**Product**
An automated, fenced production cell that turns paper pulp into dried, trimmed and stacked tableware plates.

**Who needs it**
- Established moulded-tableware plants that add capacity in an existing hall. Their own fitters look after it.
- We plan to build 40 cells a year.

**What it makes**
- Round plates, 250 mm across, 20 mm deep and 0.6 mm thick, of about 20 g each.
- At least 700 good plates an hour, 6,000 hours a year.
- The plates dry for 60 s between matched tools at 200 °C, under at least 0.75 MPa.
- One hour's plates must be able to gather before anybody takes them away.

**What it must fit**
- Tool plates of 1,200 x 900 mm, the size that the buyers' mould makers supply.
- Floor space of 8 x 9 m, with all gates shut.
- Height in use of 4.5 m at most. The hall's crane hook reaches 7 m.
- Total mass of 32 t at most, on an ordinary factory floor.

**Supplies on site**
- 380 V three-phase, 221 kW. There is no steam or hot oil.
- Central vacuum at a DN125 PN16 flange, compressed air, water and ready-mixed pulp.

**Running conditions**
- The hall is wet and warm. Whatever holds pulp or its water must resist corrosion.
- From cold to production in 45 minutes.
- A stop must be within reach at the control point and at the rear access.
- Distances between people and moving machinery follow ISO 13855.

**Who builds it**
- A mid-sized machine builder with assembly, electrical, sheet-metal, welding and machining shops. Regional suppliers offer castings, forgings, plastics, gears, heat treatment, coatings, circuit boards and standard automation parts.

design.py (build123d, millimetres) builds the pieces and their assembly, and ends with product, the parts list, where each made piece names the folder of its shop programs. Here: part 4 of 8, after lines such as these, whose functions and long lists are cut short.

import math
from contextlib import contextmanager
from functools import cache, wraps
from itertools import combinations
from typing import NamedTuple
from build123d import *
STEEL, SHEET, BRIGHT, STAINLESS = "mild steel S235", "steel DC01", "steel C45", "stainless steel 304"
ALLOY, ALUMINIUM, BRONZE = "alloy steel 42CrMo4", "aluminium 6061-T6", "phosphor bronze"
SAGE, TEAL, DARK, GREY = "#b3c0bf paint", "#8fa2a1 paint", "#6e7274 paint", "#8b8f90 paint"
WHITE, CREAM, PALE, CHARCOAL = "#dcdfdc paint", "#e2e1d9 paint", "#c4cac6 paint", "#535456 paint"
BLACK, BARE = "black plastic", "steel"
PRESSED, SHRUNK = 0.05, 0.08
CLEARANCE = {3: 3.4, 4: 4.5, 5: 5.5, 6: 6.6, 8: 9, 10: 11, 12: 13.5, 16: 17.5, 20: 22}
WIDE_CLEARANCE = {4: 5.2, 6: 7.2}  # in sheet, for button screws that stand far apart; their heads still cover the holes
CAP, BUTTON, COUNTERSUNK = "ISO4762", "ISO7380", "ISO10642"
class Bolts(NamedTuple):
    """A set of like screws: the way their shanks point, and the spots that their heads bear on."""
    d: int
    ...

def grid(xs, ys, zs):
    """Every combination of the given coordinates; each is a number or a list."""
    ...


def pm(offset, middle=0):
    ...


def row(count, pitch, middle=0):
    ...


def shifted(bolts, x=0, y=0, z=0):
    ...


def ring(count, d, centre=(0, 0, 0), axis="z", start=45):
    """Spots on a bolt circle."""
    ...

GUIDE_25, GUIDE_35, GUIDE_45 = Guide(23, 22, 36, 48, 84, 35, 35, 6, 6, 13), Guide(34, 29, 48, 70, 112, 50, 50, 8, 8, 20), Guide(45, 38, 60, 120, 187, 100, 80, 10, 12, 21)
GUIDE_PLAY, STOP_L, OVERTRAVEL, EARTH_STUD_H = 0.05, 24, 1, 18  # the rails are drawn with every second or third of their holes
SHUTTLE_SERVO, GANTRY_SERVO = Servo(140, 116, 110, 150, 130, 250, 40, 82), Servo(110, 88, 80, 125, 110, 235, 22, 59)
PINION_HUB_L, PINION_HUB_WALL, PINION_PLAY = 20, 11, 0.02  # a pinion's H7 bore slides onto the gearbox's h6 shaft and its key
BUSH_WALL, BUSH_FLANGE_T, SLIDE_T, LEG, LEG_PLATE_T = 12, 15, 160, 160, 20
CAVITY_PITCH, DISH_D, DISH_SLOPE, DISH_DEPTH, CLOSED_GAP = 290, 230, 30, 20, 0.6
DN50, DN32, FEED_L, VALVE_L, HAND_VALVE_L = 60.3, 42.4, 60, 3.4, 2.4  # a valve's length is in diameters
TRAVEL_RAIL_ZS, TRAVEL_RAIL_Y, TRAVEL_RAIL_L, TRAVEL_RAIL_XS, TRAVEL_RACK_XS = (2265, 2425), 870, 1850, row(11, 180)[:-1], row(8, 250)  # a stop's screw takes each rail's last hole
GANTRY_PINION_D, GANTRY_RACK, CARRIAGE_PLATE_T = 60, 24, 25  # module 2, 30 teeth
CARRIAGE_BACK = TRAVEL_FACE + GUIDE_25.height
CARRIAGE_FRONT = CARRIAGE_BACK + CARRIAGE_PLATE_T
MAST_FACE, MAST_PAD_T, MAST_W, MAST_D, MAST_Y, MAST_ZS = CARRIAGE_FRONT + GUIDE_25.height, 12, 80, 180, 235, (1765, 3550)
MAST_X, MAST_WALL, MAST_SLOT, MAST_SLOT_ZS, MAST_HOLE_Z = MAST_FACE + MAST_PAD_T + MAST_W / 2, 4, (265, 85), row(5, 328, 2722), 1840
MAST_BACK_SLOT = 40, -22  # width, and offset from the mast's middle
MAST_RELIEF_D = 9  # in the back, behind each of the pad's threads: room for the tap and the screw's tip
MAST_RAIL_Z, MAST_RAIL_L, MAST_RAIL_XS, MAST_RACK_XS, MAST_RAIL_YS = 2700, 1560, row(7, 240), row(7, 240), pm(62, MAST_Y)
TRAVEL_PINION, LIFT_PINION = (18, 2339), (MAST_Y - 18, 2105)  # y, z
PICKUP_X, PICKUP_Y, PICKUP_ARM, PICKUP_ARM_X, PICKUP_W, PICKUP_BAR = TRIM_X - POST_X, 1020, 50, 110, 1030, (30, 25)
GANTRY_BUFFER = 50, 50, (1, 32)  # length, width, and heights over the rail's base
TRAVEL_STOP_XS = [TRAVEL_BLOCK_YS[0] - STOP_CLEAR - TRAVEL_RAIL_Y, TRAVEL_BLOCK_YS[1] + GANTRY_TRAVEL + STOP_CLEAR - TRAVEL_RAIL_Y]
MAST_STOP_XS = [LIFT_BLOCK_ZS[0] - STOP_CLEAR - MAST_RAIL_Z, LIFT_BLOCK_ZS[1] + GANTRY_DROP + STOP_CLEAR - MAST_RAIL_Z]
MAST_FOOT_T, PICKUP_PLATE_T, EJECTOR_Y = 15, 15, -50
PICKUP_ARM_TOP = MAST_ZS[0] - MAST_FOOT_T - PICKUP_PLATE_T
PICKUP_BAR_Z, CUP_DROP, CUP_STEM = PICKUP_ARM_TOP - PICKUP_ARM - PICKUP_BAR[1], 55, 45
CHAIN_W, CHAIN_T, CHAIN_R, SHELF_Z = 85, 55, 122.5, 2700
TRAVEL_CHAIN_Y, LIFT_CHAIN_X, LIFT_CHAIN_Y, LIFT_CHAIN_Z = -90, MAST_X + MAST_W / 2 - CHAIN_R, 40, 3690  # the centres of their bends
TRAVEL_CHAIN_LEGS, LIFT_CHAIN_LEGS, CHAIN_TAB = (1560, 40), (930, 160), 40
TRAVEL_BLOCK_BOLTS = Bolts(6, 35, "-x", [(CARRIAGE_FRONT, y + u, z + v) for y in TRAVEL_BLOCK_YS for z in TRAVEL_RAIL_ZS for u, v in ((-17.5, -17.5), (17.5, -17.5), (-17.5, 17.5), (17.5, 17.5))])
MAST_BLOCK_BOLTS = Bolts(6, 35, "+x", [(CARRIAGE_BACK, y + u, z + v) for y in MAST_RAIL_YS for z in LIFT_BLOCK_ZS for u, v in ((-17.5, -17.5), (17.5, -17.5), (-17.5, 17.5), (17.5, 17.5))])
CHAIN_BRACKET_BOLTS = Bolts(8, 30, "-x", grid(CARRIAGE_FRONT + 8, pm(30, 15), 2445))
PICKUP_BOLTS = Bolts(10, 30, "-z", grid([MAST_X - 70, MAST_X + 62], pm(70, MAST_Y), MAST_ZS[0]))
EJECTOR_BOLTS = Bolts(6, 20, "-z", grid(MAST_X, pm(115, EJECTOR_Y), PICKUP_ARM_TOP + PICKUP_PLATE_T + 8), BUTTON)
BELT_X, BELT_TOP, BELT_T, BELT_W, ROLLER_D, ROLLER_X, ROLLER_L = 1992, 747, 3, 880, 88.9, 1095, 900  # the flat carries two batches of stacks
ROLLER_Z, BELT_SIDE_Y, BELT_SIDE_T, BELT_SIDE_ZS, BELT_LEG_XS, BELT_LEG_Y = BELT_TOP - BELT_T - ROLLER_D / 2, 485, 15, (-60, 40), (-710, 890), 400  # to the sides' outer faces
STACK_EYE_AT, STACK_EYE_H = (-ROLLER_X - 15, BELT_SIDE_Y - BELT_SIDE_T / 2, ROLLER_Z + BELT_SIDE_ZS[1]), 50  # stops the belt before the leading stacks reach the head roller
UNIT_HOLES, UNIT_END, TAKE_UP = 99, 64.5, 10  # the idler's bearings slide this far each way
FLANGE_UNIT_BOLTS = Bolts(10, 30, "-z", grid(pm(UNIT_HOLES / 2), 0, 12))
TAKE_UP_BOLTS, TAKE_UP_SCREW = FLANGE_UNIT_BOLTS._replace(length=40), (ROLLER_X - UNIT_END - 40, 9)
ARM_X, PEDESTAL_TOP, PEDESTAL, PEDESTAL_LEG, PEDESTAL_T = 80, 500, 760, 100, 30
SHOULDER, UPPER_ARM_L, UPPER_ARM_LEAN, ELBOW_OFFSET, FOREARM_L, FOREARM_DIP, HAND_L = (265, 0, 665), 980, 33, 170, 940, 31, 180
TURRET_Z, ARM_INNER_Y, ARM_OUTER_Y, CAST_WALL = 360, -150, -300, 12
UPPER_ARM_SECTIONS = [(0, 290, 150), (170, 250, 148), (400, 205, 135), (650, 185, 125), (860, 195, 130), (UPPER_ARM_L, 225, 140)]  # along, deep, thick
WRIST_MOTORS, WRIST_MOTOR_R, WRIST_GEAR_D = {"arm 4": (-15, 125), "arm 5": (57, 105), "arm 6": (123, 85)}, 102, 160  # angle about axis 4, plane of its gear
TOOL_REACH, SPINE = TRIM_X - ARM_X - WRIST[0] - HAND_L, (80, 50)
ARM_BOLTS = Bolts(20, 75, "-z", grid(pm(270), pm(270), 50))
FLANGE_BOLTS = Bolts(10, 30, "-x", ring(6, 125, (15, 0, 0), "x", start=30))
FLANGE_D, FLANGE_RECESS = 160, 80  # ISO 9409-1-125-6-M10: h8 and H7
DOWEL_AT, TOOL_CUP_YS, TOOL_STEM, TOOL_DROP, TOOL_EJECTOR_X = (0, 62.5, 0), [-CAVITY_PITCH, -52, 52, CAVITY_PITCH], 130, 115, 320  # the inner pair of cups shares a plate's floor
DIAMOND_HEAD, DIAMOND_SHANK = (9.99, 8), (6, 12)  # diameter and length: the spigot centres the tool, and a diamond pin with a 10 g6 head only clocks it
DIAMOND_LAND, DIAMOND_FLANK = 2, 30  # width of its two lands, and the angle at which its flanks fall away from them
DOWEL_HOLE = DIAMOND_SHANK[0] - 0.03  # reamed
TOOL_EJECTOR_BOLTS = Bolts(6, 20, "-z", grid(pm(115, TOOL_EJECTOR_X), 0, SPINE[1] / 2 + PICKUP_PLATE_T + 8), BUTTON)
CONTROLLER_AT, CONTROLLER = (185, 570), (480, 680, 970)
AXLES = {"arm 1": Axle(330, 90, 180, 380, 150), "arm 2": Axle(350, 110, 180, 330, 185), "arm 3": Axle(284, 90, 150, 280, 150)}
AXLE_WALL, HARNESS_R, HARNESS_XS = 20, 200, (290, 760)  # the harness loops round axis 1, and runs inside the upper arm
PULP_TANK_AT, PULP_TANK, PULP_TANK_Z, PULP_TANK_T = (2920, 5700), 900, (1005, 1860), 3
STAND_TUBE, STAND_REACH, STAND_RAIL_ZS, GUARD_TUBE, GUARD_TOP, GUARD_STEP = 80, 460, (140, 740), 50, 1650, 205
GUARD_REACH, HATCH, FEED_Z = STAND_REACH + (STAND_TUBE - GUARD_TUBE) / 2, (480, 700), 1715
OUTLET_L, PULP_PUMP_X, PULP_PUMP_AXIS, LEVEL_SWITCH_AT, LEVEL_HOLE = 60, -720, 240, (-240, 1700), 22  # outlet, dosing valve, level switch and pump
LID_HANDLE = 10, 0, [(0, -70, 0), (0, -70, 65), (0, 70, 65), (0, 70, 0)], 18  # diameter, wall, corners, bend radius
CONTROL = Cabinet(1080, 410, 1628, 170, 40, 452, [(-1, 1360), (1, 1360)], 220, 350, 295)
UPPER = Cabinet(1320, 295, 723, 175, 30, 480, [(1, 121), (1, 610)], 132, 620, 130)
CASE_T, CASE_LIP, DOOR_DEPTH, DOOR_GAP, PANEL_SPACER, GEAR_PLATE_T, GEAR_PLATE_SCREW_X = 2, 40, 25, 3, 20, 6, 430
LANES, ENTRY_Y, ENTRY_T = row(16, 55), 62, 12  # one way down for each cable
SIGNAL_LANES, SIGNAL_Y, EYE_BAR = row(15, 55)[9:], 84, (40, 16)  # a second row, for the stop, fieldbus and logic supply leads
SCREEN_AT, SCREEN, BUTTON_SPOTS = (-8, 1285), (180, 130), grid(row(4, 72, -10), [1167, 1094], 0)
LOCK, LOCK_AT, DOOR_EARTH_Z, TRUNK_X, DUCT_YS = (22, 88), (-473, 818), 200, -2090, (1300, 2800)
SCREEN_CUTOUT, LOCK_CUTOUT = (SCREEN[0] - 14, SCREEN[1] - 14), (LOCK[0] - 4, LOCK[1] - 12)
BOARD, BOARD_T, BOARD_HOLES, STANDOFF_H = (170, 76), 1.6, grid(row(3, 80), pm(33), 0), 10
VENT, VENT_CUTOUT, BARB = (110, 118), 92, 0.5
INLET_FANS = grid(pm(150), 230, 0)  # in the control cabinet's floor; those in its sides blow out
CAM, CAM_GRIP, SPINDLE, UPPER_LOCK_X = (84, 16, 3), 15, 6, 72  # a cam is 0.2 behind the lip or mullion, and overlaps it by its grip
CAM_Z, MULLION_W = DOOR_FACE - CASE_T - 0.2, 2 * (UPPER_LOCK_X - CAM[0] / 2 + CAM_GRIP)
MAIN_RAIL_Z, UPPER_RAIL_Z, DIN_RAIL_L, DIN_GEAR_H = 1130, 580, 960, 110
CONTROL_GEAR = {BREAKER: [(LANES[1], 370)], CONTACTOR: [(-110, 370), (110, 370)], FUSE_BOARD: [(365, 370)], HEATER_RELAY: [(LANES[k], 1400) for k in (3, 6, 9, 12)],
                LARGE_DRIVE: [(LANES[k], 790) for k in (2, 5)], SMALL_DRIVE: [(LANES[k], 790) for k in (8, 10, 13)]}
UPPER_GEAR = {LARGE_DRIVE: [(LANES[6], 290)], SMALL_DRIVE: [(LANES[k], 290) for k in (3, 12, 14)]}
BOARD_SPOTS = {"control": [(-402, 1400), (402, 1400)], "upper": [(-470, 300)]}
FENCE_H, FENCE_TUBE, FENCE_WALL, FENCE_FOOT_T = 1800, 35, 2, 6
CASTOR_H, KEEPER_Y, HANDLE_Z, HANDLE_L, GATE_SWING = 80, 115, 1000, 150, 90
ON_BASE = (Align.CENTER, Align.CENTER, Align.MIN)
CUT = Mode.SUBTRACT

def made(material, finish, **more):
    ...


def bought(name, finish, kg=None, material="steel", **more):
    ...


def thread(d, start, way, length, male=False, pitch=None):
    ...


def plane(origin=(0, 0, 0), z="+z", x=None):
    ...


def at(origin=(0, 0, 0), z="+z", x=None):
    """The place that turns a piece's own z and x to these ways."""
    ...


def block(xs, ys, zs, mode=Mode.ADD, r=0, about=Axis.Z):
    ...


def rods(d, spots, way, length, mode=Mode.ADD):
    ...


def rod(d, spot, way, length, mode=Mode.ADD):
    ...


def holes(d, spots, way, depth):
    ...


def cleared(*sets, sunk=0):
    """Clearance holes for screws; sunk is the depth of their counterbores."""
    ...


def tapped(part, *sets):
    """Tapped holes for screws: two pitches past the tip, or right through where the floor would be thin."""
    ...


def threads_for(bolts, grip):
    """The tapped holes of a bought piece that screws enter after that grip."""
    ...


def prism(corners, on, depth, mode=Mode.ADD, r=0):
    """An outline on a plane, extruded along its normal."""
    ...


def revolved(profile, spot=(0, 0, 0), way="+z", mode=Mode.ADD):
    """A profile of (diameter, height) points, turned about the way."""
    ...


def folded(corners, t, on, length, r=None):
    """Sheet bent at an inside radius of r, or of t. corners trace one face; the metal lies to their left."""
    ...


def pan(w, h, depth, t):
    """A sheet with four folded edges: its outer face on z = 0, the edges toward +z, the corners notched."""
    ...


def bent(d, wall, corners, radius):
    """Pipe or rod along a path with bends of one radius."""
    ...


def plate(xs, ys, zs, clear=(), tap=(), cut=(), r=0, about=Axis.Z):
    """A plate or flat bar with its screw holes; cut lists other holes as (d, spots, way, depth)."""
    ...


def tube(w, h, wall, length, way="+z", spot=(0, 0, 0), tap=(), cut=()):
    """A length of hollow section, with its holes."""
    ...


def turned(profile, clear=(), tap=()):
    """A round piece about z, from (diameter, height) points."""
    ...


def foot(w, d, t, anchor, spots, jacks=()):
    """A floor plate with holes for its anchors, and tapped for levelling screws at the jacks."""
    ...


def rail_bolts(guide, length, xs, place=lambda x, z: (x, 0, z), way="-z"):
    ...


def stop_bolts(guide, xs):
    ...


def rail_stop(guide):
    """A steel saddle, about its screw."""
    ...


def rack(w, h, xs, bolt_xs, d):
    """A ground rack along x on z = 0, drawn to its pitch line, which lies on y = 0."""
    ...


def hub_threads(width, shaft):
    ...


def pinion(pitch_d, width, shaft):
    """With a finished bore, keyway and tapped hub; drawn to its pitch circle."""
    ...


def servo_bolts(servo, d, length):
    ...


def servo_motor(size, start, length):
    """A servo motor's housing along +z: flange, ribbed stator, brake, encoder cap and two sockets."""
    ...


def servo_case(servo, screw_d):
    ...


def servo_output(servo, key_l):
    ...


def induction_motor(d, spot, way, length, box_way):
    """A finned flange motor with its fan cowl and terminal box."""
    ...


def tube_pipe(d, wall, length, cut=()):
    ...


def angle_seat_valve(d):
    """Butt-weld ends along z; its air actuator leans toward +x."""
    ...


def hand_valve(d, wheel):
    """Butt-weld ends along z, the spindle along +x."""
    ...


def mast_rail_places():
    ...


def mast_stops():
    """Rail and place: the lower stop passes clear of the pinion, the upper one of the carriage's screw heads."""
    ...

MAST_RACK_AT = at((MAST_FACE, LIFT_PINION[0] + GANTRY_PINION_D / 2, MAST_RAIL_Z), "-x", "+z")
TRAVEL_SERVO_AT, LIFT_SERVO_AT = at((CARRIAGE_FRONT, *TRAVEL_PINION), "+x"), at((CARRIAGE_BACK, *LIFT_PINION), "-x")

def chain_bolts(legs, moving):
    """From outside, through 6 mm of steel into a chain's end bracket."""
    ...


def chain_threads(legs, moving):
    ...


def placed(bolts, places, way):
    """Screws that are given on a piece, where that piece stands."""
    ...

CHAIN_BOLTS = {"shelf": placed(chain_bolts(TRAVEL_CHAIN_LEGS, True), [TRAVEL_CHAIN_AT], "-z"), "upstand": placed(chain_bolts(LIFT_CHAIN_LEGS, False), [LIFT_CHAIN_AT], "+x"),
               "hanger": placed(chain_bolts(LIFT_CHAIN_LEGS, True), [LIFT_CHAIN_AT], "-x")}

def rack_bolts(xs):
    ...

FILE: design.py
@bought("end stop with a cellular polyurethane buffer, that bolts through a size 25 rail", BLACK, 0.11)
def make_gantry_stop():
    """The buffer looks toward -x."""
    length, width, zs = GANTRY_BUFFER
    xs = (-STOP_L / 2 - length, -STOP_L / 2)
    with BuildPart() as part:
        block(xs, width, zs)
        block(xs, GUIDE_25.rail_w + 1, (0, GUIDE_25.rail_h + 0.5), CUT)
        add(rail_stop(GUIDE_25))
    return part.part


@bought("rack and pinion set, module 2", "#9aabaa steel", 7.5)
def make_travel_rack():
    return rack(GANTRY_RACK, GANTRY_RACK, TRAVEL_RAIL_L, TRAVEL_RACK_XS, 6)


@bought("rack and pinion set, module 2", "#9aabaa steel", 6.3)
def make_mast_rack():
    return rack(GANTRY_RACK, GANTRY_RACK, MAST_RAIL_L, MAST_RACK_XS, 6)


@bought("rack and pinion set, module 2", BARE, 0.63, threads=hub_threads(GANTRY_RACK, GANTRY_SERVO.shaft))
def make_gantry_pinion():
    return pinion(GANTRY_PINION_D, GANTRY_RACK, GANTRY_SERVO.shaft)


@bought("servo motor 1.5 kW 4.8 Nm with brake and absolute encoder, on a 10:1 planetary gearbox", "#9aabaa paint", 10)
def make_gantry_servo():
    return servo_case(GANTRY_SERVO, 8)


@bought("servo motor 1.5 kW 4.8 Nm with brake and absolute encoder, on a 10:1 planetary gearbox", BARE, 2.5)
def make_gantry_servo_shaft():
    return servo_output(GANTRY_SERVO, GANTRY_RACK + PINION_HUB_L)


@made(STEEL, TEAL)
def make_carriage_plate():
    motors = [placed(servo_bolts(GANTRY_SERVO, 8, 30), [place], way) for place, way in ((TRAVEL_SERVO_AT, "-x"), (LIFT_SERVO_AT, "+x"))]
    with BuildPart() as part:
        prism([(-45, 2230), (130, 2230), (130, 2040), (340, 2040), (340, 2465), (-45, 2465)], plane((CARRIAGE_BACK, 0, 0), "+x"), CARRIAGE_PLATE_T, r=12)
        holes(GANTRY_SERVO.pilot + 0.1, [(CARRIAGE_BACK, *TRAVEL_PINION), (CARRIAGE_BACK, *LIFT_PINION)], "+x", CARRIAGE_PLATE_T)
        holes(14, [*grid(CARRIAGE_BACK, TRAVEL_RAIL_Y + TRAVEL_STOP_XS[0], TRAVEL_RAIL_ZS), (CARRIAGE_BACK, MAST_RAIL_YS[1], MAST_RAIL_Z + MAST_STOP_XS[0])], "+x", CARRIAGE_PLATE_T)  # to reach the stops' screws
        cleared(TRAVEL_BLOCK_BOLTS, MAST_BLOCK_BOLTS)
        tapped(part, *motors, CHAIN_BRACKET_BOLTS)
    return part.part


@made(STEEL, TEAL)
def make_mast():
    """A channel, closed to a box by its back."""
    open_side = MAST_WALL - MAST_W / 2
    with BuildPart() as part:
        folded([(open_side, -MAST_D / 2), (MAST_W / 2, -MAST_D / 2), (MAST_W / 2, MAST_D / 2), (open_side, MAST_D / 2)], MAST_WALL, Plane.XY, MAST_ZS[1] - MAST_ZS[0])
        with BuildSketch(plane((MAST_W / 2, 0, -MAST_ZS[0]), "+x")):
            with Locations(*[(0, z) for z in MAST_SLOT_ZS]):
                SlotOverall(*MAST_SLOT, rotation=90)
            with Locations((0, MAST_HOLE_Z)):
                Circle(MAST_SLOT[1] / 2)
        extrude(amount=-6, mode=CUT)
    return part.part


def back_slots(origin):
    """Through the mast's pad and back, between rail and rack."""
    with BuildSketch(plane(origin, "+x")) as slots:
        with Locations(*[(MAST_BACK_SLOT[1], z) for z in MAST_SLOT_ZS]):
            SlotOverall(MAST_SLOT[0], MAST_BACK_SLOT[0], rotation=90)
    extrude(slots.sketch, MAST_PAD_T, mode=CUT)


MAST_PAD_BOLTS = [placed(rail_bolts(GUIDE_25, 25, MAST_RAIL_XS), mast_rail_places(), "+x"), placed(rack_bolts(MAST_RACK_XS), [MAST_RACK_AT], "+x"),
                  *[placed(stop_bolts(GUIDE_25, [x]), [rail], "+x") for rail, x in mast_stops()]]


@made(STEEL, TEAL)
def make_mast_pad():
    with BuildPart() as part:
        block((MAST_FACE, MAST_FACE + MAST_PAD_T), pm(78, MAST_Y), pm(MAST_RAIL_L / 2, MAST_RAIL_Z))
        back_slots((MAST_FACE, MAST_Y, 0))
        tapped(part, *MAST_PAD_BOLTS)
    return part.part


@made(STEEL, TEAL)
def make_mast_back():
    with BuildPart() as part:
        block((-MAST_W / 2, MAST_WALL - MAST_W / 2), MAST_D, (0, MAST_ZS[1] - MAST_ZS[0]))
        back_slots((-MAST_W / 2, 0, -MAST_ZS[0]))
        holes(MAST_RELIEF_D, [(-MAST_W / 2, y - MAST_Y, z - MAST_ZS[0]) for bolts in MAST_PAD_BOLTS for _, y, z in bolts.spots], "+x", MAST_WALL)
    return part.part


@made(STEEL, TEAL)
def make_mast_foot():
    return plate((MAST_X - 85, MAST_X + 77), pm(MAST_D / 2 + 12, MAST_Y), (MAST_ZS[0] - MAST_FOOT_T, MAST_ZS[0]), clear=[PICKUP_BOLTS], r=8)


@made(STEEL, TEAL)
def make_chain_hanger():
    return plate((MAST_X + MAST_W / 2, MAST_X + MAST_W / 2 + 6), (-5, MAST_Y - 40), (MAST_ZS[1] - 70, MAST_ZS[1] + 10), clear=[CHAIN_BOLTS["hanger"]], r=5, about=Axis.X)


@made(STEEL, CHARCOAL)
def make_chain_upstand():
    return plate((LIFT_CHAIN_X - CHAIN_R - 6, LIFT_CHAIN_X - CHAIN_R), pm(CHAIN_W / 2, LIFT_CHAIN_Y), (SHELF_Z + 6, SHELF_Z + 70), clear=[CHAIN_BOLTS["upstand"]])


@made(STEEL, CHARCOAL)
def make_chain_shelf():
    return plate((-60, CARRIAGE_FRONT), (-200, 90), (SHELF_Z, SHELF_Z + 6), clear=[CHAIN_BOLTS["shelf"]], cut=[(36, [(LIFT_CHAIN_X - CHAIN_R + CHAIN_T / 2, LIFT_CHAIN_Y, SHELF_Z)], "+z", 6)], r=5)


@made(STEEL, CHARCOAL)
def make_chain_bracket():
    with BuildPart() as part:
        prism([(-35, 2425), (65, 2425), (90, 2560), (90, SHELF_Z + 6), (-150, SHELF_Z + 6), (-35, 2480)], plane((CARRIAGE_FRONT, 0, 0), "+x"), 8, r=4)
        holes(70, [(CARRIAGE_FRONT, 5, 2600)], "+x", 8)
        cleared(CHAIN_BRACKET_BOLTS)
    return part.part


@bought("steel junction box 160 x 100 x 105 with terminals", CHARCOAL, 1.2, STEEL)
def make_junction_box():
    with BuildPart() as part:
        block(100, 150, (0, 105), r=4)
        block(96, 146, (2, 103), CUT)
        holes(30, [(0, 0, 0)], "+z", 4)
    return part.part


def energy_chain(legs, moving, tap=True):
    """About the centre of its bend, the legs along x. The resting run is one part; the bend, with the short run, rolls along it as the other."""
    with BuildPart() as part:
        for inset, side, mode in ((0, 0, Mode.ADD), (6, 8, CUT)):
            outer, inner = CHAIN_R - inset, CHAIN_R - CHAIN_T + inset
            with BuildSketch(plane((0, CHAIN_W / 2 - side, 0), "-y")):
                with BuildLine():
                    Polyline((0, -outer), (legs[0], -outer), (legs[0], -inner), (0, -inner))
                    ThreePointArc((0, -inner), (-inner, 0), (0, inner))
                    Polyline((0, inner), (legs[1], inner), (legs[1], outer), (0, outer))
                    ThreePointArc((0, outer), (-outer, 0), (0, -outer))
                make_face()
            extrude(amount=CHAIN_W - 2 * side, dir=(0, -1, 0), mode=mode)
        split(bisect_by=Plane.XY.offset(CHAIN_T - CHAIN_R + 0.1 * moving), keep=Keep.TOP if moving else Keep.BOTTOM)
        sign = 1 if moving else -1
        block((legs[moving], legs[moving] + CHAIN_TAB), CHAIN_W, (sign * (CHAIN_R - 6), sign * CHAIN_R))
        bolts = chain_bolts(legs, moving)
        holes(6 if tap else CLEARANCE[6], bolts.spots, bolts.way, bolts.length)
    return part.part


TRAVEL_CHAIN, LIFT_CHAIN = "enclosed energy chain 55 x 85 with steel end brackets, 2.0 m", "enclosed energy chain 55 x 85 with steel end brackets, 1.5 m"
@bought(TRAVEL_CHAIN, "#58595b plastic", 2.4, "PA6-GF30")
def make_travel_chain_run():
    return energy_chain(TRAVEL_CHAIN_LEGS, False, tap=False)


@bought(TRAVEL_CHAIN, "#58595b plastic", 0.5, "PA6-GF30", threads=chain_threads(TRAVEL_CHAIN_LEGS, True))
def make_travel_chain_bend():
    return energy_chain(TRAVEL_CHAIN_LEGS, True)


@bought(LIFT_CHAIN, "#58595b plastic", 1.5, "PA6-GF30", threads=chain_threads(LIFT_CHAIN_LEGS, False))
def make_lift_chain_run():
    return energy_chain(LIFT_CHAIN_LEGS, False)


@bought(LIFT_CHAIN, "#58595b plastic", 0.7, "PA6-GF30", threads=chain_threads(LIFT_CHAIN_LEGS, True))
def make_lift_chain_bend():
    return energy_chain(LIFT_CHAIN_LEGS, True)


@bought("air service unit: filter, regulator with gauge, soft-start valve and lubricator, on a weld-on bracket", "#8fa2a1 paint", 4, STEEL)
def make_air_service_unit():
    with BuildPart() as part:
        block((-150, 0), 330, (0, 8))
        block((-75, -67), (-60, 120), (0, 290))
        for y, d, zs in ((-20, 62, (60, 270)), (75, 62, (90, 300))):
            rod(d, (-105, y, zs[0]), "+z", zs[1] - zs[0])
        rod(30, (-105, -20, 260), "+z", 60)
        block((-140, -70), (-70, 125), (200, 250), r=8)
        rod(46, (-135, 75, 225), "-x", 22)
        block((-130, -30), (-160, -95), (0, 110), r=10)
        rods(26, grid([-105, -55], -128, 110), "+z", 45)
    return part.part


# ---------------------------------------------------------------- Pickup: a welded aluminium frame with twelve cups
@made(ALUMINIUM, TEAL)
def make_pickup_plate():
    left, right = PICKUP_X - PICKUP_ARM_X - PICKUP_ARM / 2, PICKUP_X + PICKUP_ARM_X + PICKUP_ARM / 2
    with BuildPart() as part:
        prism([(left, 150), (MAST_X - 60, 150), (MAST_X - 60, -185), (MAST_X + 60, -185), (MAST_X + 60, 150), (right, 150), (right, 380), (left, 380)], Plane.XY.offset(PICKUP_ARM_TOP), PICKUP_PLATE_T, r=8)
        tapped(part, PICKUP_BOLTS, EJECTOR_BOLTS)
    return part.part


@made(ALUMINIUM, TEAL)
def make_pickup_arm():
    return tube(PICKUP_ARM, PICKUP_ARM, 3, 1205, "+y")


@made(ALUMINIUM, TEAL)
def make_pickup_tie():
    return tube(PICKUP_ARM, PICKUP_ARM, 3, 2 * PICKUP_ARM_X - PICKUP_ARM, "+x")


@made(ALUMINIUM, CHARCOAL)
def make_pickup_bar():
    return plate(PICKUP_W - 2 * PICKUP_BAR[0], PICKUP_BAR[0], (0, PICKUP_BAR[1]), cut=[(12, grid(row(4, CAVITY_PITCH), 0, 0), "+z", PICKUP_BAR[1])])


@made(ALUMINIUM, CHARCOAL)
def make_pickup_side():
    return plate(PICKUP_BAR[0], 2 * CAVITY_PITCH + PICKUP_BAR[0], (0, PICKUP_BAR[1]))


def suction_cup(stem, drop):
    """A silicone bellows cup under z = 0, on a sprung hollow stem that is screwed through its bar and ends in a push-in tee."""
    bellows = [(12, 25), (26, 23), (20, 16), (34, 11), (24, 7), (44, 0), (41, 0), (4, 10)]
    return turned([(4, stem), (10, stem), (10, PICKUP_BAR[1]), (12, PICKUP_BAR[1]), (12, 0), (19, 0), (19, -8), (12, -8)] + [(d, z - drop) for d, z in bellows])


@bought("silicone bellows suction cup 44 mm on a sprung M12 stem", "#9aabaa plastic", 0.08, threads=[thread(12, (0, 0, 0), "+z", PICKUP_BAR[1], male=True)])
def make_pickup_cup():
    return suction_cup(CUP_STEM, CUP_DROP)


@bought("vacuum ejector bank with solenoid valves and vacuum switch, 24 V", TEAL, 1.6, ALUMINIUM)
def make_ejector_bank():
    with BuildPart() as part:
        block(70, 250, (0, 8))
        for y in row(6, 32):
            block(64, pm(14, y), (8, 42))
        cleared(shifted(EJECTOR_BOLTS, -MAST_X, -EJECTOR_Y, -PICKUP_ARM_TOP - PICKUP_PLATE_T))
    return part.part


# ================================================================ Outfeed belt
@made(STEEL, GREY)
def make_belt_side():
    """About the rollers' axes: tapped at the head, slotted at the tail."""
    with BuildPart() as part:
        block((-ROLLER_X - 75, ROLLER_X + 85), BELT_SIDE_T, BELT_SIDE_ZS, r=8, about=Axis.Y)
        holes(28, [(-ROLLER_X, -BELT_SIDE_T / 2, 0)], "+y", BELT_SIDE_T)
        holes(10, grid(pm(UNIT_HOLES / 2, -ROLLER_X), -BELT_SIDE_T / 2, 0), "+y", BELT_SIDE_T)
        for x, wide in zip(row(3, UNIT_HOLES / 2, ROLLER_X), (CLEARANCE[10], 28, CLEARANCE[10])):
            with BuildSketch(plane((x, BELT_SIDE_T / 2, 0), "-y")) as slot:
                SlotCenterToCenter(2 * TAKE_UP, wide)
            extrude(slot.sketch, BELT_SIDE_T, mode=CUT)
    return part.part


@made(STEEL, GREY)
def make_take_up_lug():
    return plate(15, (0, 25), 40, cut=[(10, [(-7.5, TAKE_UP_SCREW[1], 0)], "+x", 15)])


@made(STEEL, GREY)
def make_belt_cross_tube():
    return tube(40, 40, 3, 2 * BELT_SIDE_Y + 10, "+y", (0, -BELT_SIDE_Y - 5, 0))


@made(STEEL, GREY)
def make_belt_leg():
    return tube(FENCE_TUBE, FENCE_TUBE, FENCE_WALL, round(ROLLER_Z + BELT_SIDE_ZS[0] - 40 - CASTOR_H, 2))


@made(STEEL, "zinc steel")
def make_roller_tube():
    return tube_pipe(ROLLER_D, 4, ROLLER_L)


def roller_end(stub):
    return turned([(0, -30), (ROLLER_D - 10, -30), (ROLLER_D - 8.2, -29), (ROLLER_D - 8.2, 0), (25, 0), (25, stub - 1), (23, stub), (0, stub)])


@made(STEEL, "zinc steel")
def make_roller_stub():
    return roller_end(66)


@made(STEEL, "zinc steel")
def make_roller_drive_stub():
    return roller_end(160)


@made("galvanised steel DX51D", "zinc steel")
def make_slider_bed():
    half = BELT_SIDE_Y - BELT_SIDE_T
    with BuildPart() as part:
        folded([(half, -45), (half, 0), (-half, 0), (-half, -45)], 3, plane((70 - ROLLER_X, 0, 0), "+x"), 2 * ROLLER_X - 140)
    return part.part


@bought("PU conveyor belt, 880 wide, green, closed by a pinned plastic lace", "#2f8a5c plastic", 10.5, "TPU")
def make_belt():
    with BuildPart() as part:
        with BuildSketch(plane((0, BELT_W / 2, 0), "-y")):
            SlotCenterToCenter(2 * ROLLER_X, ROLLER_D + 2 * BELT_T)
            SlotCenterToCenter(2 * ROLLER_X, ROLLER_D + 0.04, mode=CUT)
        extrude(amount=BELT_W)
    return part.part


@bought("photo-electric sensor 24 V, 1 m range, on its weld-on bracket", BLACK, 0.12, STEEL)
def make_stack_eye():
    """Looks across the belt, toward -y."""
    with BuildPart() as part:
        block(30, 12, (0, STACK_EYE_H), r=2)
        rod(14, (0, 0, 22), "-y", 12)
    return part.part


FLANGE_UNIT = "flanged ball bearing unit FL205, thermoplastic housing with steel bolt sleeves, locking collar"
BELT_DRIVE = "geared motor 0.37 kW, worm 30:1, hollow shaft with shrink disc, with its own bearings"


def flange_hub(length, play, mode):
    revolved([(0, 0), (34 + play, 0), (34 + play, 8 - play), (46 + play, 8 - play), (46 + play, 20 + play), (34 + play, 20 + play), (34 + play, length), (0, length)], mode=mode)


def flange_unit():
    with BuildSketch() as sketch:
        SlotCenterToCenter(UNIT_HOLES, 2 * UNIT_END - UNIT_HOLES)
        Circle(34)
    extrude(sketch.sketch, 12)
    rod(68, (0, 0, 0), "+z", 28)
    cleared(FLANGE_UNIT_BOLTS)


def hollow_hub(length):
    with BuildPart() as part:
        flange_hub(length, 0, Mode.ADD)
        holes(25 - PRESSED, [(0, 0, 0)], "+z", length)
    return part.part


@bought(FLANGE_UNIT, DARK, 0.12, "PBT-GF30")
def make_flange_bearing():
    with BuildPart() as part:
        flange_unit()
        flange_hub(28, 0.2, CUT)
    return part.part


@bought(BELT_DRIVE, GREY, 11, ALUMINIUM)
def make_belt_gearmotor():
    with BuildPart() as part:
        flange_unit()
        block(74, (-120, 50), (28, 125), r=14)
        induction_motor(120, (0, -120, 82), "-y", 230, "+z")
        flange_hub(125, 0.2, CUT)
    return part.part


@bought(FLANGE_UNIT, BARE, 0.15)
def make_flange_bearing_ring():
    return hollow_hub(28)


@bought(BELT_DRIVE, BARE, 0.45)
def make_belt_gearmotor_hub():
    return hollow_hub(125)


# ================================================================ Six-axis arm
ARM = "six-axis robot arm, 100 kg, 2.2 m reach, with cycloidal reducers, braked servos and absolute encoders"


def reducer_output(axle, play=0.0, mode=Mode.ADD):
    """z = 0 is the face that the driven link is bolted to; the reducer lies below it."""
    d, h = 0.7 * axle.d + play, axle.h
    revolved([(0, -h), (d, -h), (d, -0.7 * h - play), (d + 30, -0.7 * h - play), (d + 30, -0.3 * h + play), (d, -0.3 * h + play), (d, 0), (0, 0)], mode=mode)


def reducer_flange(axle):
    with BuildPart() as part:
        reducer_output(axle)
        holes(24.2, [(0, 0, -axle.h)], "+z", axle.h - 10)
    return part.part


def reducer_case(axle):
    with BuildPart() as part:
        rod(axle.d, (0, 0, -axle.h - 0.1), "+z", axle.h - 3.9)
        reducer_output(axle, 0.2, CUT)
        holes(0.7 * axle.d + 0.2, [(0, 0, -axle.h - 1)], "+z", 2)
    return part.part


def rotor_profile(size, length, shaft, shaft_d, play=0.0):
    """Shaft, magnets, brake disc and encoder shaft, z = 0 on the motor's flange."""
    steps = [(shaft_d, -shaft, 30), (0.5 * size, 30, 0.55 * length), (shaft_d, 0.55 * length, 0.65 * length), (0.65 * size, 0.65 * length, 0.69 * length), (10, 0.69 * length, length - 20)]
    profile = [(0, -shaft)]
    for k, (d, a, b) in enumerate(steps):
        grow = play if k % 2 else -play
        profile += [(d + 2 * play, a - grow * bool(k)), (d + 2 * play, b + grow + 2 * play * (k == 4))]
    return profile + [(0, profile[-1][1])]

def stator(size, length, shaft_d):
    with BuildPart() as part:
        servo_motor(size, 0, length)
        revolved(rotor_profile(size, length, 1, shaft_d, 0.1), mode=CUT)
    return part.part


def axle_rotor(axle):
    return turned(rotor_profile(axle.motor, axle.motor_l, axle.h + AXLE_WALL - 12, 24))


def axle_seat(axle, place):
    """The pocket for a reducer, and the hole for its motor's shaft."""
    with Locations(place * Rot(180, 0, 0)):
        Cylinder(axle.d / 2, axle.h + 0.1, align=ON_BASE, mode=CUT)
        Cylinder(20, axle.h + AXLE_WALL, align=ON_BASE, mode=CUT)


AXLE_AT = {"arm 1": at((0, 0, TURRET_Z), "-z"), "arm 2": at((SHOULDER[0], ARM_INNER_Y, SHOULDER[2]), "-y"), "arm 3": at((0, ARM_INNER_Y, -ELBOW_OFFSET), "-y")}


@bought(ARM, PALE, 130, "cast iron")
def make_arm_base():
    with BuildPart() as part:
        prism([(-310, -230), (-230, -310), (230, -310), (310, -230), (310, 230), (230, 310), (-230, 310), (-310, 230)], Plane.XY, 40)
        rods(90, [(x, y, 0) for x, y, _ in ARM_BOLTS.spots], "+z", ARM_BOLTS.spots[0][2])
        revolved([(0, 40), (590, 40), (485, TURRET_Z - 10), (470, TURRET_Z), (0, TURRET_Z)])
        block((-190, 190), (-400, -150), (30, 255), r=25)
        block((-110, 110), (-370, -150), (255, 305), r=20)
        revolved([(0, 0), (540, 0), (440, TURRET_Z - 30), (0, TURRET_Z - 30)], mode=CUT)
        block((-170, 170), (-385, -150), (50, 240), CUT, r=15)
        holes(50, grid(pm(70), -400, 140), "+y", 20)
        holes(56, [(0, -HARNESS_R, TURRET_Z)], "-z", 60)
        cleared(ARM_BOLTS)
    return part.part


@bought(ARM, CHARCOAL, 120, "cast iron")
def make_arm_turret():
    top, x, z = TURRET_Z + AXLES["arm 1"].h + AXLE_WALL, SHOULDER[0], SHOULDER[2]
    inner = ARM_INNER_Y + AXLES["arm 2"].h + AXLE_WALL
    with BuildPart() as part:
        revolved([(0, TURRET_Z + 4), (500, TURRET_Z + 4), (500, TURRET_Z + 60), (470, TURRET_Z + 75), (380, TURRET_Z + 80), (360, top), (0, top)])
        rod(AXLES["arm 2"].d + 20, (x, ARM_INNER_Y + 4, z), "+y", inner - ARM_INNER_Y - 4)
        prism([(-170, TURRET_Z + 50), (190, TURRET_Z + 50), (x + 110, z - 100), (x - 110, z + 105)], plane((0, -100, 0), "-y"), 46)
        prism([(100, TURRET_Z + 50), (215, TURRET_Z + 50), (x + 110, z - 100), (100, z)], plane((0, inner, 0), "-y"), inner - ARM_INNER_Y - 4)
        block(184, 184, (top, top + 42), CUT)
        block(172, 184, (top, top + 500), CUT, r=20)
        block(184, 58, (top, top + 500), CUT)
        revolved([(350, TURRET_Z), (470, TURRET_Z), (470, TURRET_Z + 55), (350, TURRET_Z + 55)], mode=CUT)
        holes(56, [(-HARNESS_R, 0, TURRET_Z)], "+z", 120)
        axle_seat(AXLES["arm 1"], AXLE_AT["arm 1"])
        axle_seat(AXLES["arm 2"], AXLE_AT["arm 2"])
    return part.part


@bought(ARM, PALE, 115, "cast iron")
def make_upper_arm():
    """Along x from axis 2; a hollow, waisted casting between two covered barrels."""
    with BuildPart() as part:
        for wall, mode in ((0, Mode.ADD), (CAST_WALL, CUT)):
            for x, deep, thick in UPPER_ARM_SECTIONS[1:-1] if wall else UPPER_ARM_SECTIONS:
                with BuildSketch(plane((x, ARM_INNER_Y - 2 - (thick - 6) / 2, 0), "+x")):
                    RectangleRounded(thick - 6 - 2 * wall, deep - 2 * wall, 42 - wall)
            loft(mode=mode)
        for x, d, thick in ((0, 300, 150), (UPPER_ARM_L, 240, 145)):
            revolved([(0, 0), (d, 0), (d, thick - 16), (d - 8, thick - 5), (d - 24, thick), (0, thick)], (x, ARM_INNER_Y, 0), "-y")
            holes(d - 40, [(x, ARM_INNER_Y - 25, 0)], "-y", thick)
        holes(60, grid(list(HARNESS_XS), ARM_INNER_Y, 0), "-y", 30)
        block(pm(18, UPPER_ARM_L - 250), (ARM_INNER_Y - 145, ARM_INNER_Y - 110), 110, r=12, about=Axis.Y)
    return part.part


def barrel_cover(d):
    return turned([(0, 0), (d - 40, 0), (d - 40, 6), (d - 60, 11), (0, 13)])


def wrist_motor_spot(name, x):
    angle = math.radians(WRIST_MOTORS[name][0])
    return x, WRIST_MOTOR_R * math.cos(angle), WRIST_MOTOR_R * math.sin(angle)


@bought(ARM, CHARCOAL, 55, "aluminium A356")
def make_elbow_housing():
    """About axis 4; it carries the elbow's reducer and the three wrist motors with their spur gears."""
    inner = ARM_INNER_Y + AXLES["arm 3"].h + AXLE_WALL
    with BuildPart() as part:
        rod(AXLES["arm 3"].d + 16, (0, ARM_INNER_Y + 4, -ELBOW_OFFSET), "+y", inner - ARM_INNER_Y - 4)
        prism([(0, -ELBOW_OFFSET - 110), (150, -ELBOW_OFFSET - 20), (250, -40), (70, -20), (70, -70)], plane((0, inner, 0), "-y"), 95)
        block((70, 170), (-130, 155), (-92, 145), r=70, about=Axis.X)
        revolved([(0, 170), (230, 170), (195, 260), (195, 335), (0, 335)], way="+x")
        revolved([(0, 90), (30, 90), (30, 110), (52, 110), (52, 130), (120.2, 130), (120.2, 239.9), (150.2, 239.9), (150.2, 290.1), (120.2, 290.1), (120.2, 335), (0, 335)], way="+x", mode=CUT)
        for name, (_, x) in WRIST_MOTORS.items():
            holes(WRIST_GEAR_D + 2, [(x - 0.1, 0, 0)], "+x", 15.2)
            holes(46, [wrist_motor_spot(name, 70)], "+x", 73)
        axle_seat(AXLES["arm 3"], AXLE_AT["arm 3"])
    return part.part


def wrist_rotor(name):
    reach = WRIST_MOTORS[name][1] + 15 - 70
    with BuildPart() as part:
        revolved(rotor_profile(100, 240, reach, 16))
        rod(2 * WRIST_MOTOR_R - WRIST_GEAR_D - 0.4, (0, 0, -reach), "+z", 15)
    return part.part


@bought(ARM, PALE, 32, "aluminium A356")
def make_forearm():
    end = FOREARM_L
    with BuildPart() as part:
        revolved([(0, 337), (165, 337), (165, 360), (140, 375), (122, 640), (150, 660), (150, 725), (110, 745), (0, 745)], way="+x")
        for x, w, h in ((720, 130, 120), (790, 114, 92), (end - 60, 114, 88)):
            with BuildSketch(plane((x, 0, 0), "+x")):
                RectangleRounded(w, h, 30)
        loft()
        rod(170, (end, -58, 0), "+y", 116)
        holes(96, [(337, 0, 0)], "+x", 380)
        holes(52, [(700, 0, 0)], "+x", end - 700)
        holes(120.2, [(end, -58, 0)], "+y", 116)
        with BuildSketch(plane((end, 13, 0), "-y")):
            Circle(86)
            Polygon((0, 0), (-100, 70), (-100, -70), align=None, mode=CUT)
        extrude(amount=26, mode=CUT)
    return part.part


@bought(ARM, PALE, 22, "aluminium A356")
def make_wrist_housing():
    """About the wrist centre: two cheeks, the hub of axis 5's reducer between them, and the nose."""
    with BuildPart() as part:
        for ys in ((-100, -58.2), (58.2, 100)):
            block((-72, 150), ys, 134, r=42, about=Axis.Y)
        block((112, 150), 130, 134)
        rod(150, (112, 0, 0), "+x", 40)
        rod(120, (0, -59, 0), "+y", 14)
        rod(120, (0, 45, 0), "+y", 14)
        rod(110, (0, 27, 0), "+y", 18)
        revolved([(0, 112), (60.2, 112), (60.2, 121.9), (110.2, 121.9), (110.2, 140.1), (90.2, 140.1), (90.2, 152), (0, 152)], way="+x", mode=CUT)
    return part.part


@bought(ARM, "#2c2d2f paint", 6, threads=threads_for(shifted(FLANGE_BOLTS, HAND_L), 15))
def make_tool_flange():
    with BuildPart() as part:
        revolved([(0, 26), (24, 26), (24, 90), (60, 90), (60, 122), (110, 122), (110, 140), (90, 140), (90, 153), (FLANGE_D, 153), (FLANGE_D, HAND_L), (0, HAND_L)], way="+x")
        tapped(part, shifted(FLANGE_BOLTS, HAND_L))
        holes(FLANGE_RECESS, [(HAND_L, 0, 0)], "-x", 6)
        holes(10.02, [Vector(HAND_L, 0, 0) + DOWEL_AT], "-x", 10)
    return part.part


@bought(ARM, BARE, 30)
def make_waist_reducer():
    return reducer_case(AXLES["arm 1"])


@bought(ARM, BARE, 28)
def make_waist_reducer_flange():
    return reducer_flange(AXLES["arm 1"])


@bought(ARM, CHARCOAL, 22)
def make_waist_motor():
    return stator(AXLES["arm 1"].motor, AXLES["arm 1"].motor_l, 24)


@bought(ARM, BARE, 9)
def make_waist_rotor():
    return axle_rotor(AXLES["arm 1"])


@bought(ARM, BARE, 36)
def make_shoulder_reducer():
    return reducer_case(AXLES["arm 2"])


@bought(ARM, BARE, 36)
def make_shoulder_reducer_flange():
    return reducer_flange(AXLES["arm 2"])


@bought(ARM, CHARCOAL, 21)
def make_shoulder_motor():
    return stator(AXLES["arm 2"].motor, AXLES["arm 2"].motor_l, 24)


@bought(ARM, BARE, 8)
def make_shoulder_rotor():
    return axle_rotor(AXLES["arm 2"])


@bought(ARM, BARE, 19)
def make_elbow_reducer():
    return reducer_case(AXLES["arm 3"])


@bought(ARM, BARE, 19)
def make_elbow_reducer_flange():
    return reducer_flange(AXLES["arm 3"])


@bought(ARM, CHARCOAL, 14)
def make_elbow_motor():
    return stator(AXLES["arm 3"].motor, AXLES["arm 3"].motor_l, 24)


@bought(ARM, BARE, 5)
def make_elbow_rotor():
    return axle_rotor(AXLES["arm 3"])


@bought(ARM, PALE, 1.5, "aluminium A356")
def make_shoulder_cover():
    return barrel_cover(300)


@bought(ARM, PALE, 1, "aluminium A356")
def make_elbow_cover():
    return barrel_cover(240)


@bought(ARM, CHARCOAL, 5.5)
def make_wrist_motor():
    return stator(100, 240, 16)


@bought(ARM, BARE, 2)
def make_roll_rotor():
    return wrist_rotor("arm 4")


@bought(ARM, BARE, 2)
def make_pitch_rotor():
    return wrist_rotor("arm 5")


@bought(ARM, BARE, 2)
def make_flange_rotor():
    return wrist_rotor("arm 6")


@bought(ARM, BARE, 14)
def make_roll_reducer():
    return turned([(52, 125), (WRIST_GEAR_D, 125), (WRIST_GEAR_D, 140), (120, 140), (120, 240), (150, 240), (150, 290), (120, 290), (120, 337), (52, 337)])


@bought(ARM, BARE, 6)
def make_pitch_shaft():
    return turned([(30, 105), (WRIST_GEAR_D, 105), (WRIST_GEAR_D, 120), (51.8, 120), (51.8, FOREARM_L - 52), (30, FOREARM_L - 52)])


@bought(ARM, BARE, 5)
def make_flange_shaft():
    with BuildPart() as part:
        revolved([(0, 85), (WRIST_GEAR_D, 85), (WRIST_GEAR_D, 100), (29.8, 100), (29.8, FOREARM_L - 45), (20, FOREARM_L - 40), (20, FOREARM_L), (0, FOREARM_L)])
        with Locations((0, 0, FOREARM_L)):
            Sphere(25)
    return part.part


@bought("robot controller with six servo drives, separate logic supply, fieldbus, two-channel stop input, and safety-rated axis and zone limits (ISO 10218-1, PL d)", WHITE, 120, STEEL)
def make_arm_controller():
    w, d, h = CONTROLLER
    with BuildPart() as part:
        block(w, d, (130, 130 + h), r=6)
        block(w - 6, d - 6, (133, 127 + h), CUT)
        block(w - 20, d - 20, (0, 130))
        block(220, d, (0, 70), CUT)
        block(w, 380, (0, 70), CUT)
        for x in pm(w / 2):
            block(pm(1, x), d, (h - 3, h + 1), CUT)
        rod(50, (-w / 2, d / 2 - 130, h + 65), "-x", 25)
        with Locations(at((0, -d / 2 + 50, 130 + h + 18), "+y"), at((0, d / 2 - 50, 130 + h + 18), "+y")):
            Torus(20, 5.5)
        holes(50, grid(pm(70), d / 2, 220), "-y", 4)
    return part.part


@made(STEEL, DARK)
def make_pedestal_top():
    return plate(PEDESTAL, PEDESTAL, (-PEDESTAL_T, 0), tap=[ARM_BOLTS], cut=[(300, [(0, 0, 0)], "-z", PEDESTAL_T)], r=20)


@made(STEEL, DARK)
def make_pedestal_leg():
    return tube(PEDESTAL_LEG, PEDESTAL_LEG, 6, PEDESTAL_TOP - PEDESTAL_T - LEG_PLATE_T)


@made(STEEL, DARK)
def make_pedestal_rail():
    return tube(60, 80, 4, PEDESTAL - 2 * PEDESTAL_LEG - 20, "+x", (PEDESTAL_LEG + 10 - PEDESTAL / 2, 0, 0))


@made(ALUMINIUM, CHARCOAL)
def make_tool_adapter():
    with BuildPart() as part:
        revolved([(0, -5), (FLANGE_RECESS - 2, -5), (FLANGE_RECESS - 0.05, -4), (FLANGE_RECESS - 0.05, 0), (FLANGE_D, 0), (FLANGE_D, 15), (0, 15)])
        cleared(Bolts(10, 15, "-z", ring(6, 125, (0, 0, 15), start=30)))
        holes(DOWEL_HOLE, [(DOWEL_AT[1], 0, 0)], "+z", 15)
    return part.part


@bought("diamond locating pin, hardened and ground: head 10 g6 x 8, shank 6 m6 x 12", BARE, 0.005)
def make_tool_dowel():
    """Its shoulder lies on z = 0, the head under it; the lands lie on y, square to the line from the spigot."""
    (head, head_l), (shank, shank_l), slope = DIAMOND_HEAD, DIAMOND_SHANK, math.tan(math.radians(DIAMOND_FLANK))
    tip = (math.sqrt(head ** 2 - DIAMOND_LAND ** 2) + DIAMOND_LAND / slope) / 2
    with BuildPart() as part:
        revolved([(0, -head_l), (head - 2, -head_l), (head, 1 - head_l), (head, 0), (shank, 0), (shank, shank_l - 1), (shank - 1, shank_l), (0, shank_l)])
        with BuildSketch():
            Circle(head)
            Polygon((tip * slope, 0), (0, tip), (-tip * slope, 0), (0, -tip), mode=CUT)
        extrude(amount=-head_l, mode=CUT)
    return part.part


@made(ALUMINIUM, CHARCOAL)
def make_ejector_pad():
    return plate(pm(130, TOOL_EJECTOR_X), 60, (SPINE[1] / 2, SPINE[1] / 2 + PICKUP_PLATE_T), tap=[TOOL_EJECTOR_BOLTS])


@made(ALUMINIUM, CHARCOAL)
def make_tool_spine():
    return tube(*SPINE, 4, round(TOOL_REACH + 1.5 * CAVITY_PITCH + 30), "+x", (15, 0, 0))


@made(ALUMINIUM, CHARCOAL)
def make_tool_bar():
    return plate(PICKUP_BAR[0], 2 * CAVITY_PITCH + 120, (0, PICKUP_BAR[1]), cut=[(12, grid(0, TOOL_CUP_YS, 0), "+z", PICKUP_BAR[1])])


@bought("silicone bellows suction cup 44 mm on a long sprung M12 stem", "#55585a plastic", 0.15, threads=[thread(12, (0, 0, 0), "+z", PICKUP_BAR[1], male=True)])
def make_tool_cup():
    return suction_cup(TOOL_STEM, TOOL_DROP)


# ================================================================ Pulp tank
@made(STEEL, DARK)
def make_stand_leg():
    return tube(STAND_TUBE, STAND_TUBE, 4, PULP_TANK_Z[0] - 10)


@made(STEEL, DARK)
def make_stand_rail():
    return tube(STAND_TUBE, STAND_TUBE, 4, 2 * STAND_REACH - STAND_TUBE, "+x", (STAND_TUBE / 2 - STAND_REACH, 0, 0))


@made(STEEL, DARK)
def make_guard_post():
    return tube(GUARD_TUBE, GUARD_TUBE, 3, GUARD_TOP - GUARD_TUBE - PULP_TANK_Z[0])


@made(STEEL, DARK)
def make_guard_rail():
    return tube(GUARD_TUBE, GUARD_TUBE, 3, 2 * GUARD_REACH, "+x", (GUARD_TUBE / 2 - GUARD_REACH, 0, 0))


@made(STEEL, DARK)
def make_step_post():
    return tube(GUARD_TUBE, GUARD_TUBE, 3, GUARD_TOP - FENCE_FOOT_T)


@made(STEEL, DARK)
def make_step_rail():
    return tube(GUARD_TUBE, GUARD_TUBE, 3, GUARD_STEP - GUARD_TUBE, "+y")


@made(STAINLESS, "#b9bebb stainless steel")
def make_tank_shell():
    half, height = PULP_TANK / 2, PULP_TANK_Z[1] - PULP_TANK_Z[0]
    with BuildPart() as part:
        folded([(-half, height), (-half, 0), (half, 0), (half, height)], PULP_TANK_T, plane((0, half - PULP_TANK_T, 0), "-y"), PULP_TANK - 2 * PULP_TANK_T)
        holes(89, [(0, 0, 0)], "+z", PULP_TANK_T)
    return part.part


def tank_end(*openings):
    return plate(PULP_TANK, (0, PULP_TANK_T), (0, PULP_TANK_Z[1] - PULP_TANK_Z[0]), cut=[(d, [(x, 0, z - PULP_TANK_Z[0])], "+y", PULP_TANK_T) for d, x, z in openings])


@made(STAINLESS, "#b9bebb stainless steel")
def make_tank_front():
    return tank_end()


@made(STAINLESS, "#b9bebb stainless steel")
def make_tank_back():
    return tank_end((54, 80, FEED_Z), (LEVEL_HOLE, *LEVEL_SWITCH_AT))


@made(STAINLESS, "#c6cac8 stainless steel")
def make_tank_lid():
    """Lies on the rim, its edges folded down round it."""
    with BuildPart() as part:
        pan(PULP_TANK + 20, PULP_TANK + 20, 18, 2)
        block(*HATCH, 4, CUT, r=10)
    return part.part


@made(STAINLESS, "#aeafae stainless steel")
def make_tank_hatch():
    return plate(HATCH[0] + 30, HATCH[1] + 30, (0, 1.5), r=10)


@made(STAINLESS, "#8d9092 stainless steel")
def make_lid_handle():
    return bent(*LID_HANDLE)


@made(STAINLESS, "stainless steel")
def make_tank_feed():
    return tube_pipe(DN50, 3.2, FEED_L)


@bought("globe valve DN50 with handwheel", DARK, 5, STAINLESS)
def make_feed_valve():
    return hand_valve(60.3, 140)


@made(STAINLESS, "#6d7173 stainless steel")
def make_tank_outlet():
    return tube_pipe(88.9, 3, OUTLET_L)


@bought("angle seat valve DN80, air operated, normally shut, 24 V pilot", "#6d7173 stainless steel", 11, STAINLESS)
def make_dosing_valve():
    return angle_seat_valve(88.9)


@bought("vibrating fork level switch 24 V in its weld-on boss", "stainless steel", 0.4, STAINLESS)
def make_level_switch():
    return turned([(0, -45), (16, -45), (16, 0), (45, 0), (45, 20), (30, 20), (30, 70), (0, 70)])


@bought("open-impeller pulp pump DN80 with motor 380 V 3 kW, on its base", DARK, 78, STAINLESS)
def make_pulp_pump():
    """The casing's inlet faces -x, its outlet up."""
    axis = (0, 0, PULP_PUMP_AXIS)
    with BuildPart() as part:
        block((-40, 420), 240, (0, 20), r=10)
        block((120, 380), 130, (0, PULP_PUMP_AXIS - 60))
        revolved([(0, -150), (89, -150), (89, -60), (230, -45), (260, -20), (260, 20), (150, 50), (150, 100), (0, 100)], axis, "+x")
        rod(89, axis, "+z", 220)
        induction_motor(190, (100, 0, PULP_PUMP_AXIS), "+x", 360, "+z")
        holes(80, [(-150, 0, PULP_PUMP_AXIS)], "+x", 170)
        holes(80, [axis], "+z", 220)
        holes(200, [(-20, 0, PULP_PUMP_AXIS)], "+x", 40)
        holes(CLEARANCE[12], grid([-10, 390], pm(95), 0), "+z", 20)
    return part.part


# ================================================================ Cabinets
def gear_face(cabinet):
    return cabinet.d - CASE_T - PANEL_SPACER - GEAR_PLATE_T


def on_plate(cabinet, x, z):
    return at((x, gear_face(cabinet), z), "-y")


def vent_places(cabinet):
    return [at((side * cabinet.w / 2, cabinet.vent_y, z), "+x" if side > 0 else "-x") for side, z in cabinet.vents]


def eye_spots(cabinet, z=0):
    return grid(pm(cabinet.eye_x), cabinet.eye_y, z)


def stand_bolts(cabinet):
    return Bolts(6, 12, "-z", grid(pm(cabinet.w / 2 - 56), [70, cabinet.d - 110], CASE_T), BUTTON)


def gear_plate_bolts(cabinet):
    return Bolts(6, 20, "+y", grid(pm(GEAR_PLATE_SCREW_X), gear_face(cabinet), [75, cabinet.h - 75]), BUTTON)


def entry_bolts():
    return Bolts(4, 8, "+z", grid(pm(456), pm(20, ENTRY_Y), 0), BUTTON)


def mullion_bolts():
    return Bolts(6, 12, "+y", grid(pm(32), -DOOR_GAP, [22, UPPER.h + CASE_T - 22]), BUTTON)


def gear_bolts(cabinet, gear, rail_z):
    lugs = [(x, gear_face(cabinet) - 4, z + v) for size, spots in gear.items() for x, z in spots for v in pm(size[1] / 2 + 10)]
    return [Bolts(6, 12, "+y", lugs, BUTTON), Bolts(4, 8, "+y", grid(row(3, 440), gear_face(cabinet) - 1, rail_z), BUTTON)]


def cabinet_shell(cabinet):
    half = cabinet.w / 2
    with BuildPart() as part:
        folded([(half - CASE_LIP, 0), (half, 0), (half, cabinet.d), (-half, cabinet.d), (-half, 0), (CASE_LIP - half, 0)], CASE_T, Plane.XY.offset(CASE_T), cabinet.h - CASE_T)
        for place in vent_places(cabinet):
            with Locations(place):
                Box(VENT_CUTOUT, VENT_CUTOUT, 3 * CASE_T, mode=CUT)
    return part.part


def cabinet_end(cabinet):
    """Roof or floor, its outer face on z = 0, with a lip turned up between the shell's lips."""
    width, relief = cabinet.w - 2 * CASE_LIP - 2, 3 * CASE_T
    block(cabinet.w, (0, cabinet.d), (0, CASE_T), r=2 * CASE_T)
    block(width + 4, (0, relief), (0, CASE_T), CUT)
    folded([(0, CASE_LIP), (0, 0), (2 * relief, 0)], CASE_T, plane((-width / 2, 0, 0), "+x"), width)
    if cabinet is UPPER:
        holes(CLEARANCE[6], [(x, 0, z) for x, _, z in mullion_bolts().spots if z < CASE_LIP], "+y", CASE_T)


def cabinet_roof(cabinet):
    with BuildPart() as part:
        cabinet_end(cabinet)
        holes(CLEARANCE[12], eye_spots(cabinet), "+z", CASE_T)
    return part.part


def cabinet_floor(cabinet):
    with BuildPart() as part:
        cabinet_end(cabinet)
        block(890, pm(32, ENTRY_Y), (0, CASE_T), CUT, r=6)
        cleared(stand_bolts(cabinet))
        holes(WIDE_CLEARANCE[4], entry_bolts().spots, "+z", CASE_T)
        for x, y, _ in INLET_FANS if cabinet is CONTROL else []:
            block(pm(VENT_CUTOUT / 2, x), pm(VENT_CUTOUT / 2, y), (0, CASE_T), CUT)
    return part.part


def door_size(cabinet, leaves):
    return (cabinet.w - 4 * (leaves - 1)) / leaves, cabinet.h + CASE_T


def cabinet_door(cabinet, leaves, cutouts, buttons=()):
    """About the middle of its face, seen from inside; cutouts are (x, y, w, h)."""
    with BuildPart() as part:
        pan(*door_size(cabinet, leaves), DOOR_DEPTH, CASE_T)
        for x, y, w, h in cutouts:
            block(pm(w / 2, x), pm(h / 2, y), 3 * CASE_T, CUT)
        if buttons:
            holes(16.2, buttons, "+z", CASE_T)
    return part.part


def gear_plate(cabinet, gear, rail_z, boards):
    face = gear_face(cabinet)
    return plate(cabinet.w - 90, (face, face + GEAR_PLATE_T), (55, cabinet.h - 55), clear=[gear_plate_bolts(cabinet)], tap=gear_bolts(cabinet, gear, rail_z),
                 cut=[(4.2, [(x + u, face, z + v) for x, z in boards for u, v, _ in BOARD_HOLES], "+y", GEAR_PLATE_T)], r=5, about=Axis.Y)


def stand_rail_ys(cabinet):
    return (12, cabinet.d - 55) if cabinet is CONTROL else (8, cabinet.d - 15)


def stand_tie(cabinet):
    (front, rear), half = stand_rail_ys(cabinet), cabinet.tube / 2
    return plate(cabinet.tube, (front + half, rear - half), cabinet.tube, cut=[(6, [(0, y, half) for _, y, _ in stand_bolts(cabinet).spots[:2]], "-z", 13)])


def from_door_middle(cabinet, x, z):
    return x, (cabinet.h + CASE_T) / 2 - z


@made(SHEET, WHITE)
def make_control_shell():
    return cabinet_shell(CONTROL)


@made(SHEET, WHITE)
def make_control_roof():
    return cabinet_roof(CONTROL)


@made(SHEET, WHITE)
def make_control_floor():
    return cabinet_floor(CONTROL)


@made(SHEET, WHITE)
def make_control_door():
    cutouts = [(*from_door_middle(CONTROL, *SCREEN_AT), *SCREEN_CUTOUT), (*from_door_middle(CONTROL, *LOCK_AT), *LOCK_CUTOUT)]
    return cabinet_door(CONTROL, 1, cutouts, [(*from_door_middle(CONTROL, x, z), 0) for x, z, _ in BUTTON_SPOTS])


@made(STEEL, PALE)
def make_control_gear_plate():
    return gear_plate(CONTROL, CONTROL_GEAR, MAIN_RAIL_Z, BOARD_SPOTS["control"])


@made(STEEL, DARK)
def make_control_stand_rail():
    return tube(CONTROL.tube, CONTROL.tube, 3, CONTROL.w - 70, "+x", (35 - CONTROL.w / 2, 0, 0))


@made(STEEL, DARK)
def make_control_stand_tie():
    return stand_tie(CONTROL)


@made(STEEL, DARK)
def make_control_stand_leg():
    return tube(50, 50, 3, CONTROL.stand_h - CONTROL.tube - FENCE_FOOT_T)


@made(STEEL, DARK)
def make_control_foot():
    return foot(100, 130, FENCE_FOOT_T, 10, grid(pm(32), pm(47), 0))


@made(SHEET, WHITE)
def make_upper_shell():
    return cabinet_shell(UPPER)


@made(SHEET, WHITE)
def make_upper_roof():
    return cabinet_roof(UPPER)


@made(SHEET, WHITE)
def make_upper_floor():
    return cabinet_floor(UPPER)


@made(SHEET, WHITE)
def make_upper_door():
    return cabinet_door(UPPER, 2, [(UPPER_LOCK_X - 2 - door_size(UPPER, 2)[0] / 2, 0, *LOCK_CUTOUT)])


@made(STEEL, PALE)
def make_upper_gear_plate():
    return gear_plate(UPPER, UPPER_GEAR, UPPER_RAIL_Z, BOARD_SPOTS["upper"])


@made(STEEL, CHARCOAL)
def make_upper_stand_rail():
    return tube(UPPER.tube, UPPER.tube, 3, UPPER.w - 70, "+x", (35 - UPPER.w / 2, 0, 0))


@made(STEEL, CHARCOAL)
def make_upper_stand_tie():
    return stand_tie(UPPER)


@made(STEEL, CHARCOAL)
def make_upper_stand_leg():
    return tube(UPPER.tube, UPPER.tube, 3, UPPER.stand_h - 2 * UPPER.tube)


@made(SHEET, WHITE)
def make_upper_mullion():
    return plate(MULLION_W, (-DOOR_GAP, 0), (0, UPPER.h + CASE_T), clear=[mullion_bolts()], r=3, about=Axis.Y)


@made(STEEL, WHITE)
def make_gear_plate_bearer():
    return plate(2 * GEAR_PLATE_SCREW_X + 40, (0, PANEL_SPACER), 25, cut=[(6, grid(pm(GEAR_PLATE_SCREW_X), 0, 0), "+y", PANEL_SPACER)])


@made(STEEL, WHITE)
def make_eye_bar():
    """Under the control cabinet's roof; it takes the lifting eyes' pull to both side walls."""
    return plate(CONTROL.w - 2 * CASE_T, EYE_BAR[0], (-EYE_BAR[1], 0), cut=[(12, grid(pm(CONTROL.eye_x), 0, 0), "-z", EYE_BAR[1])])
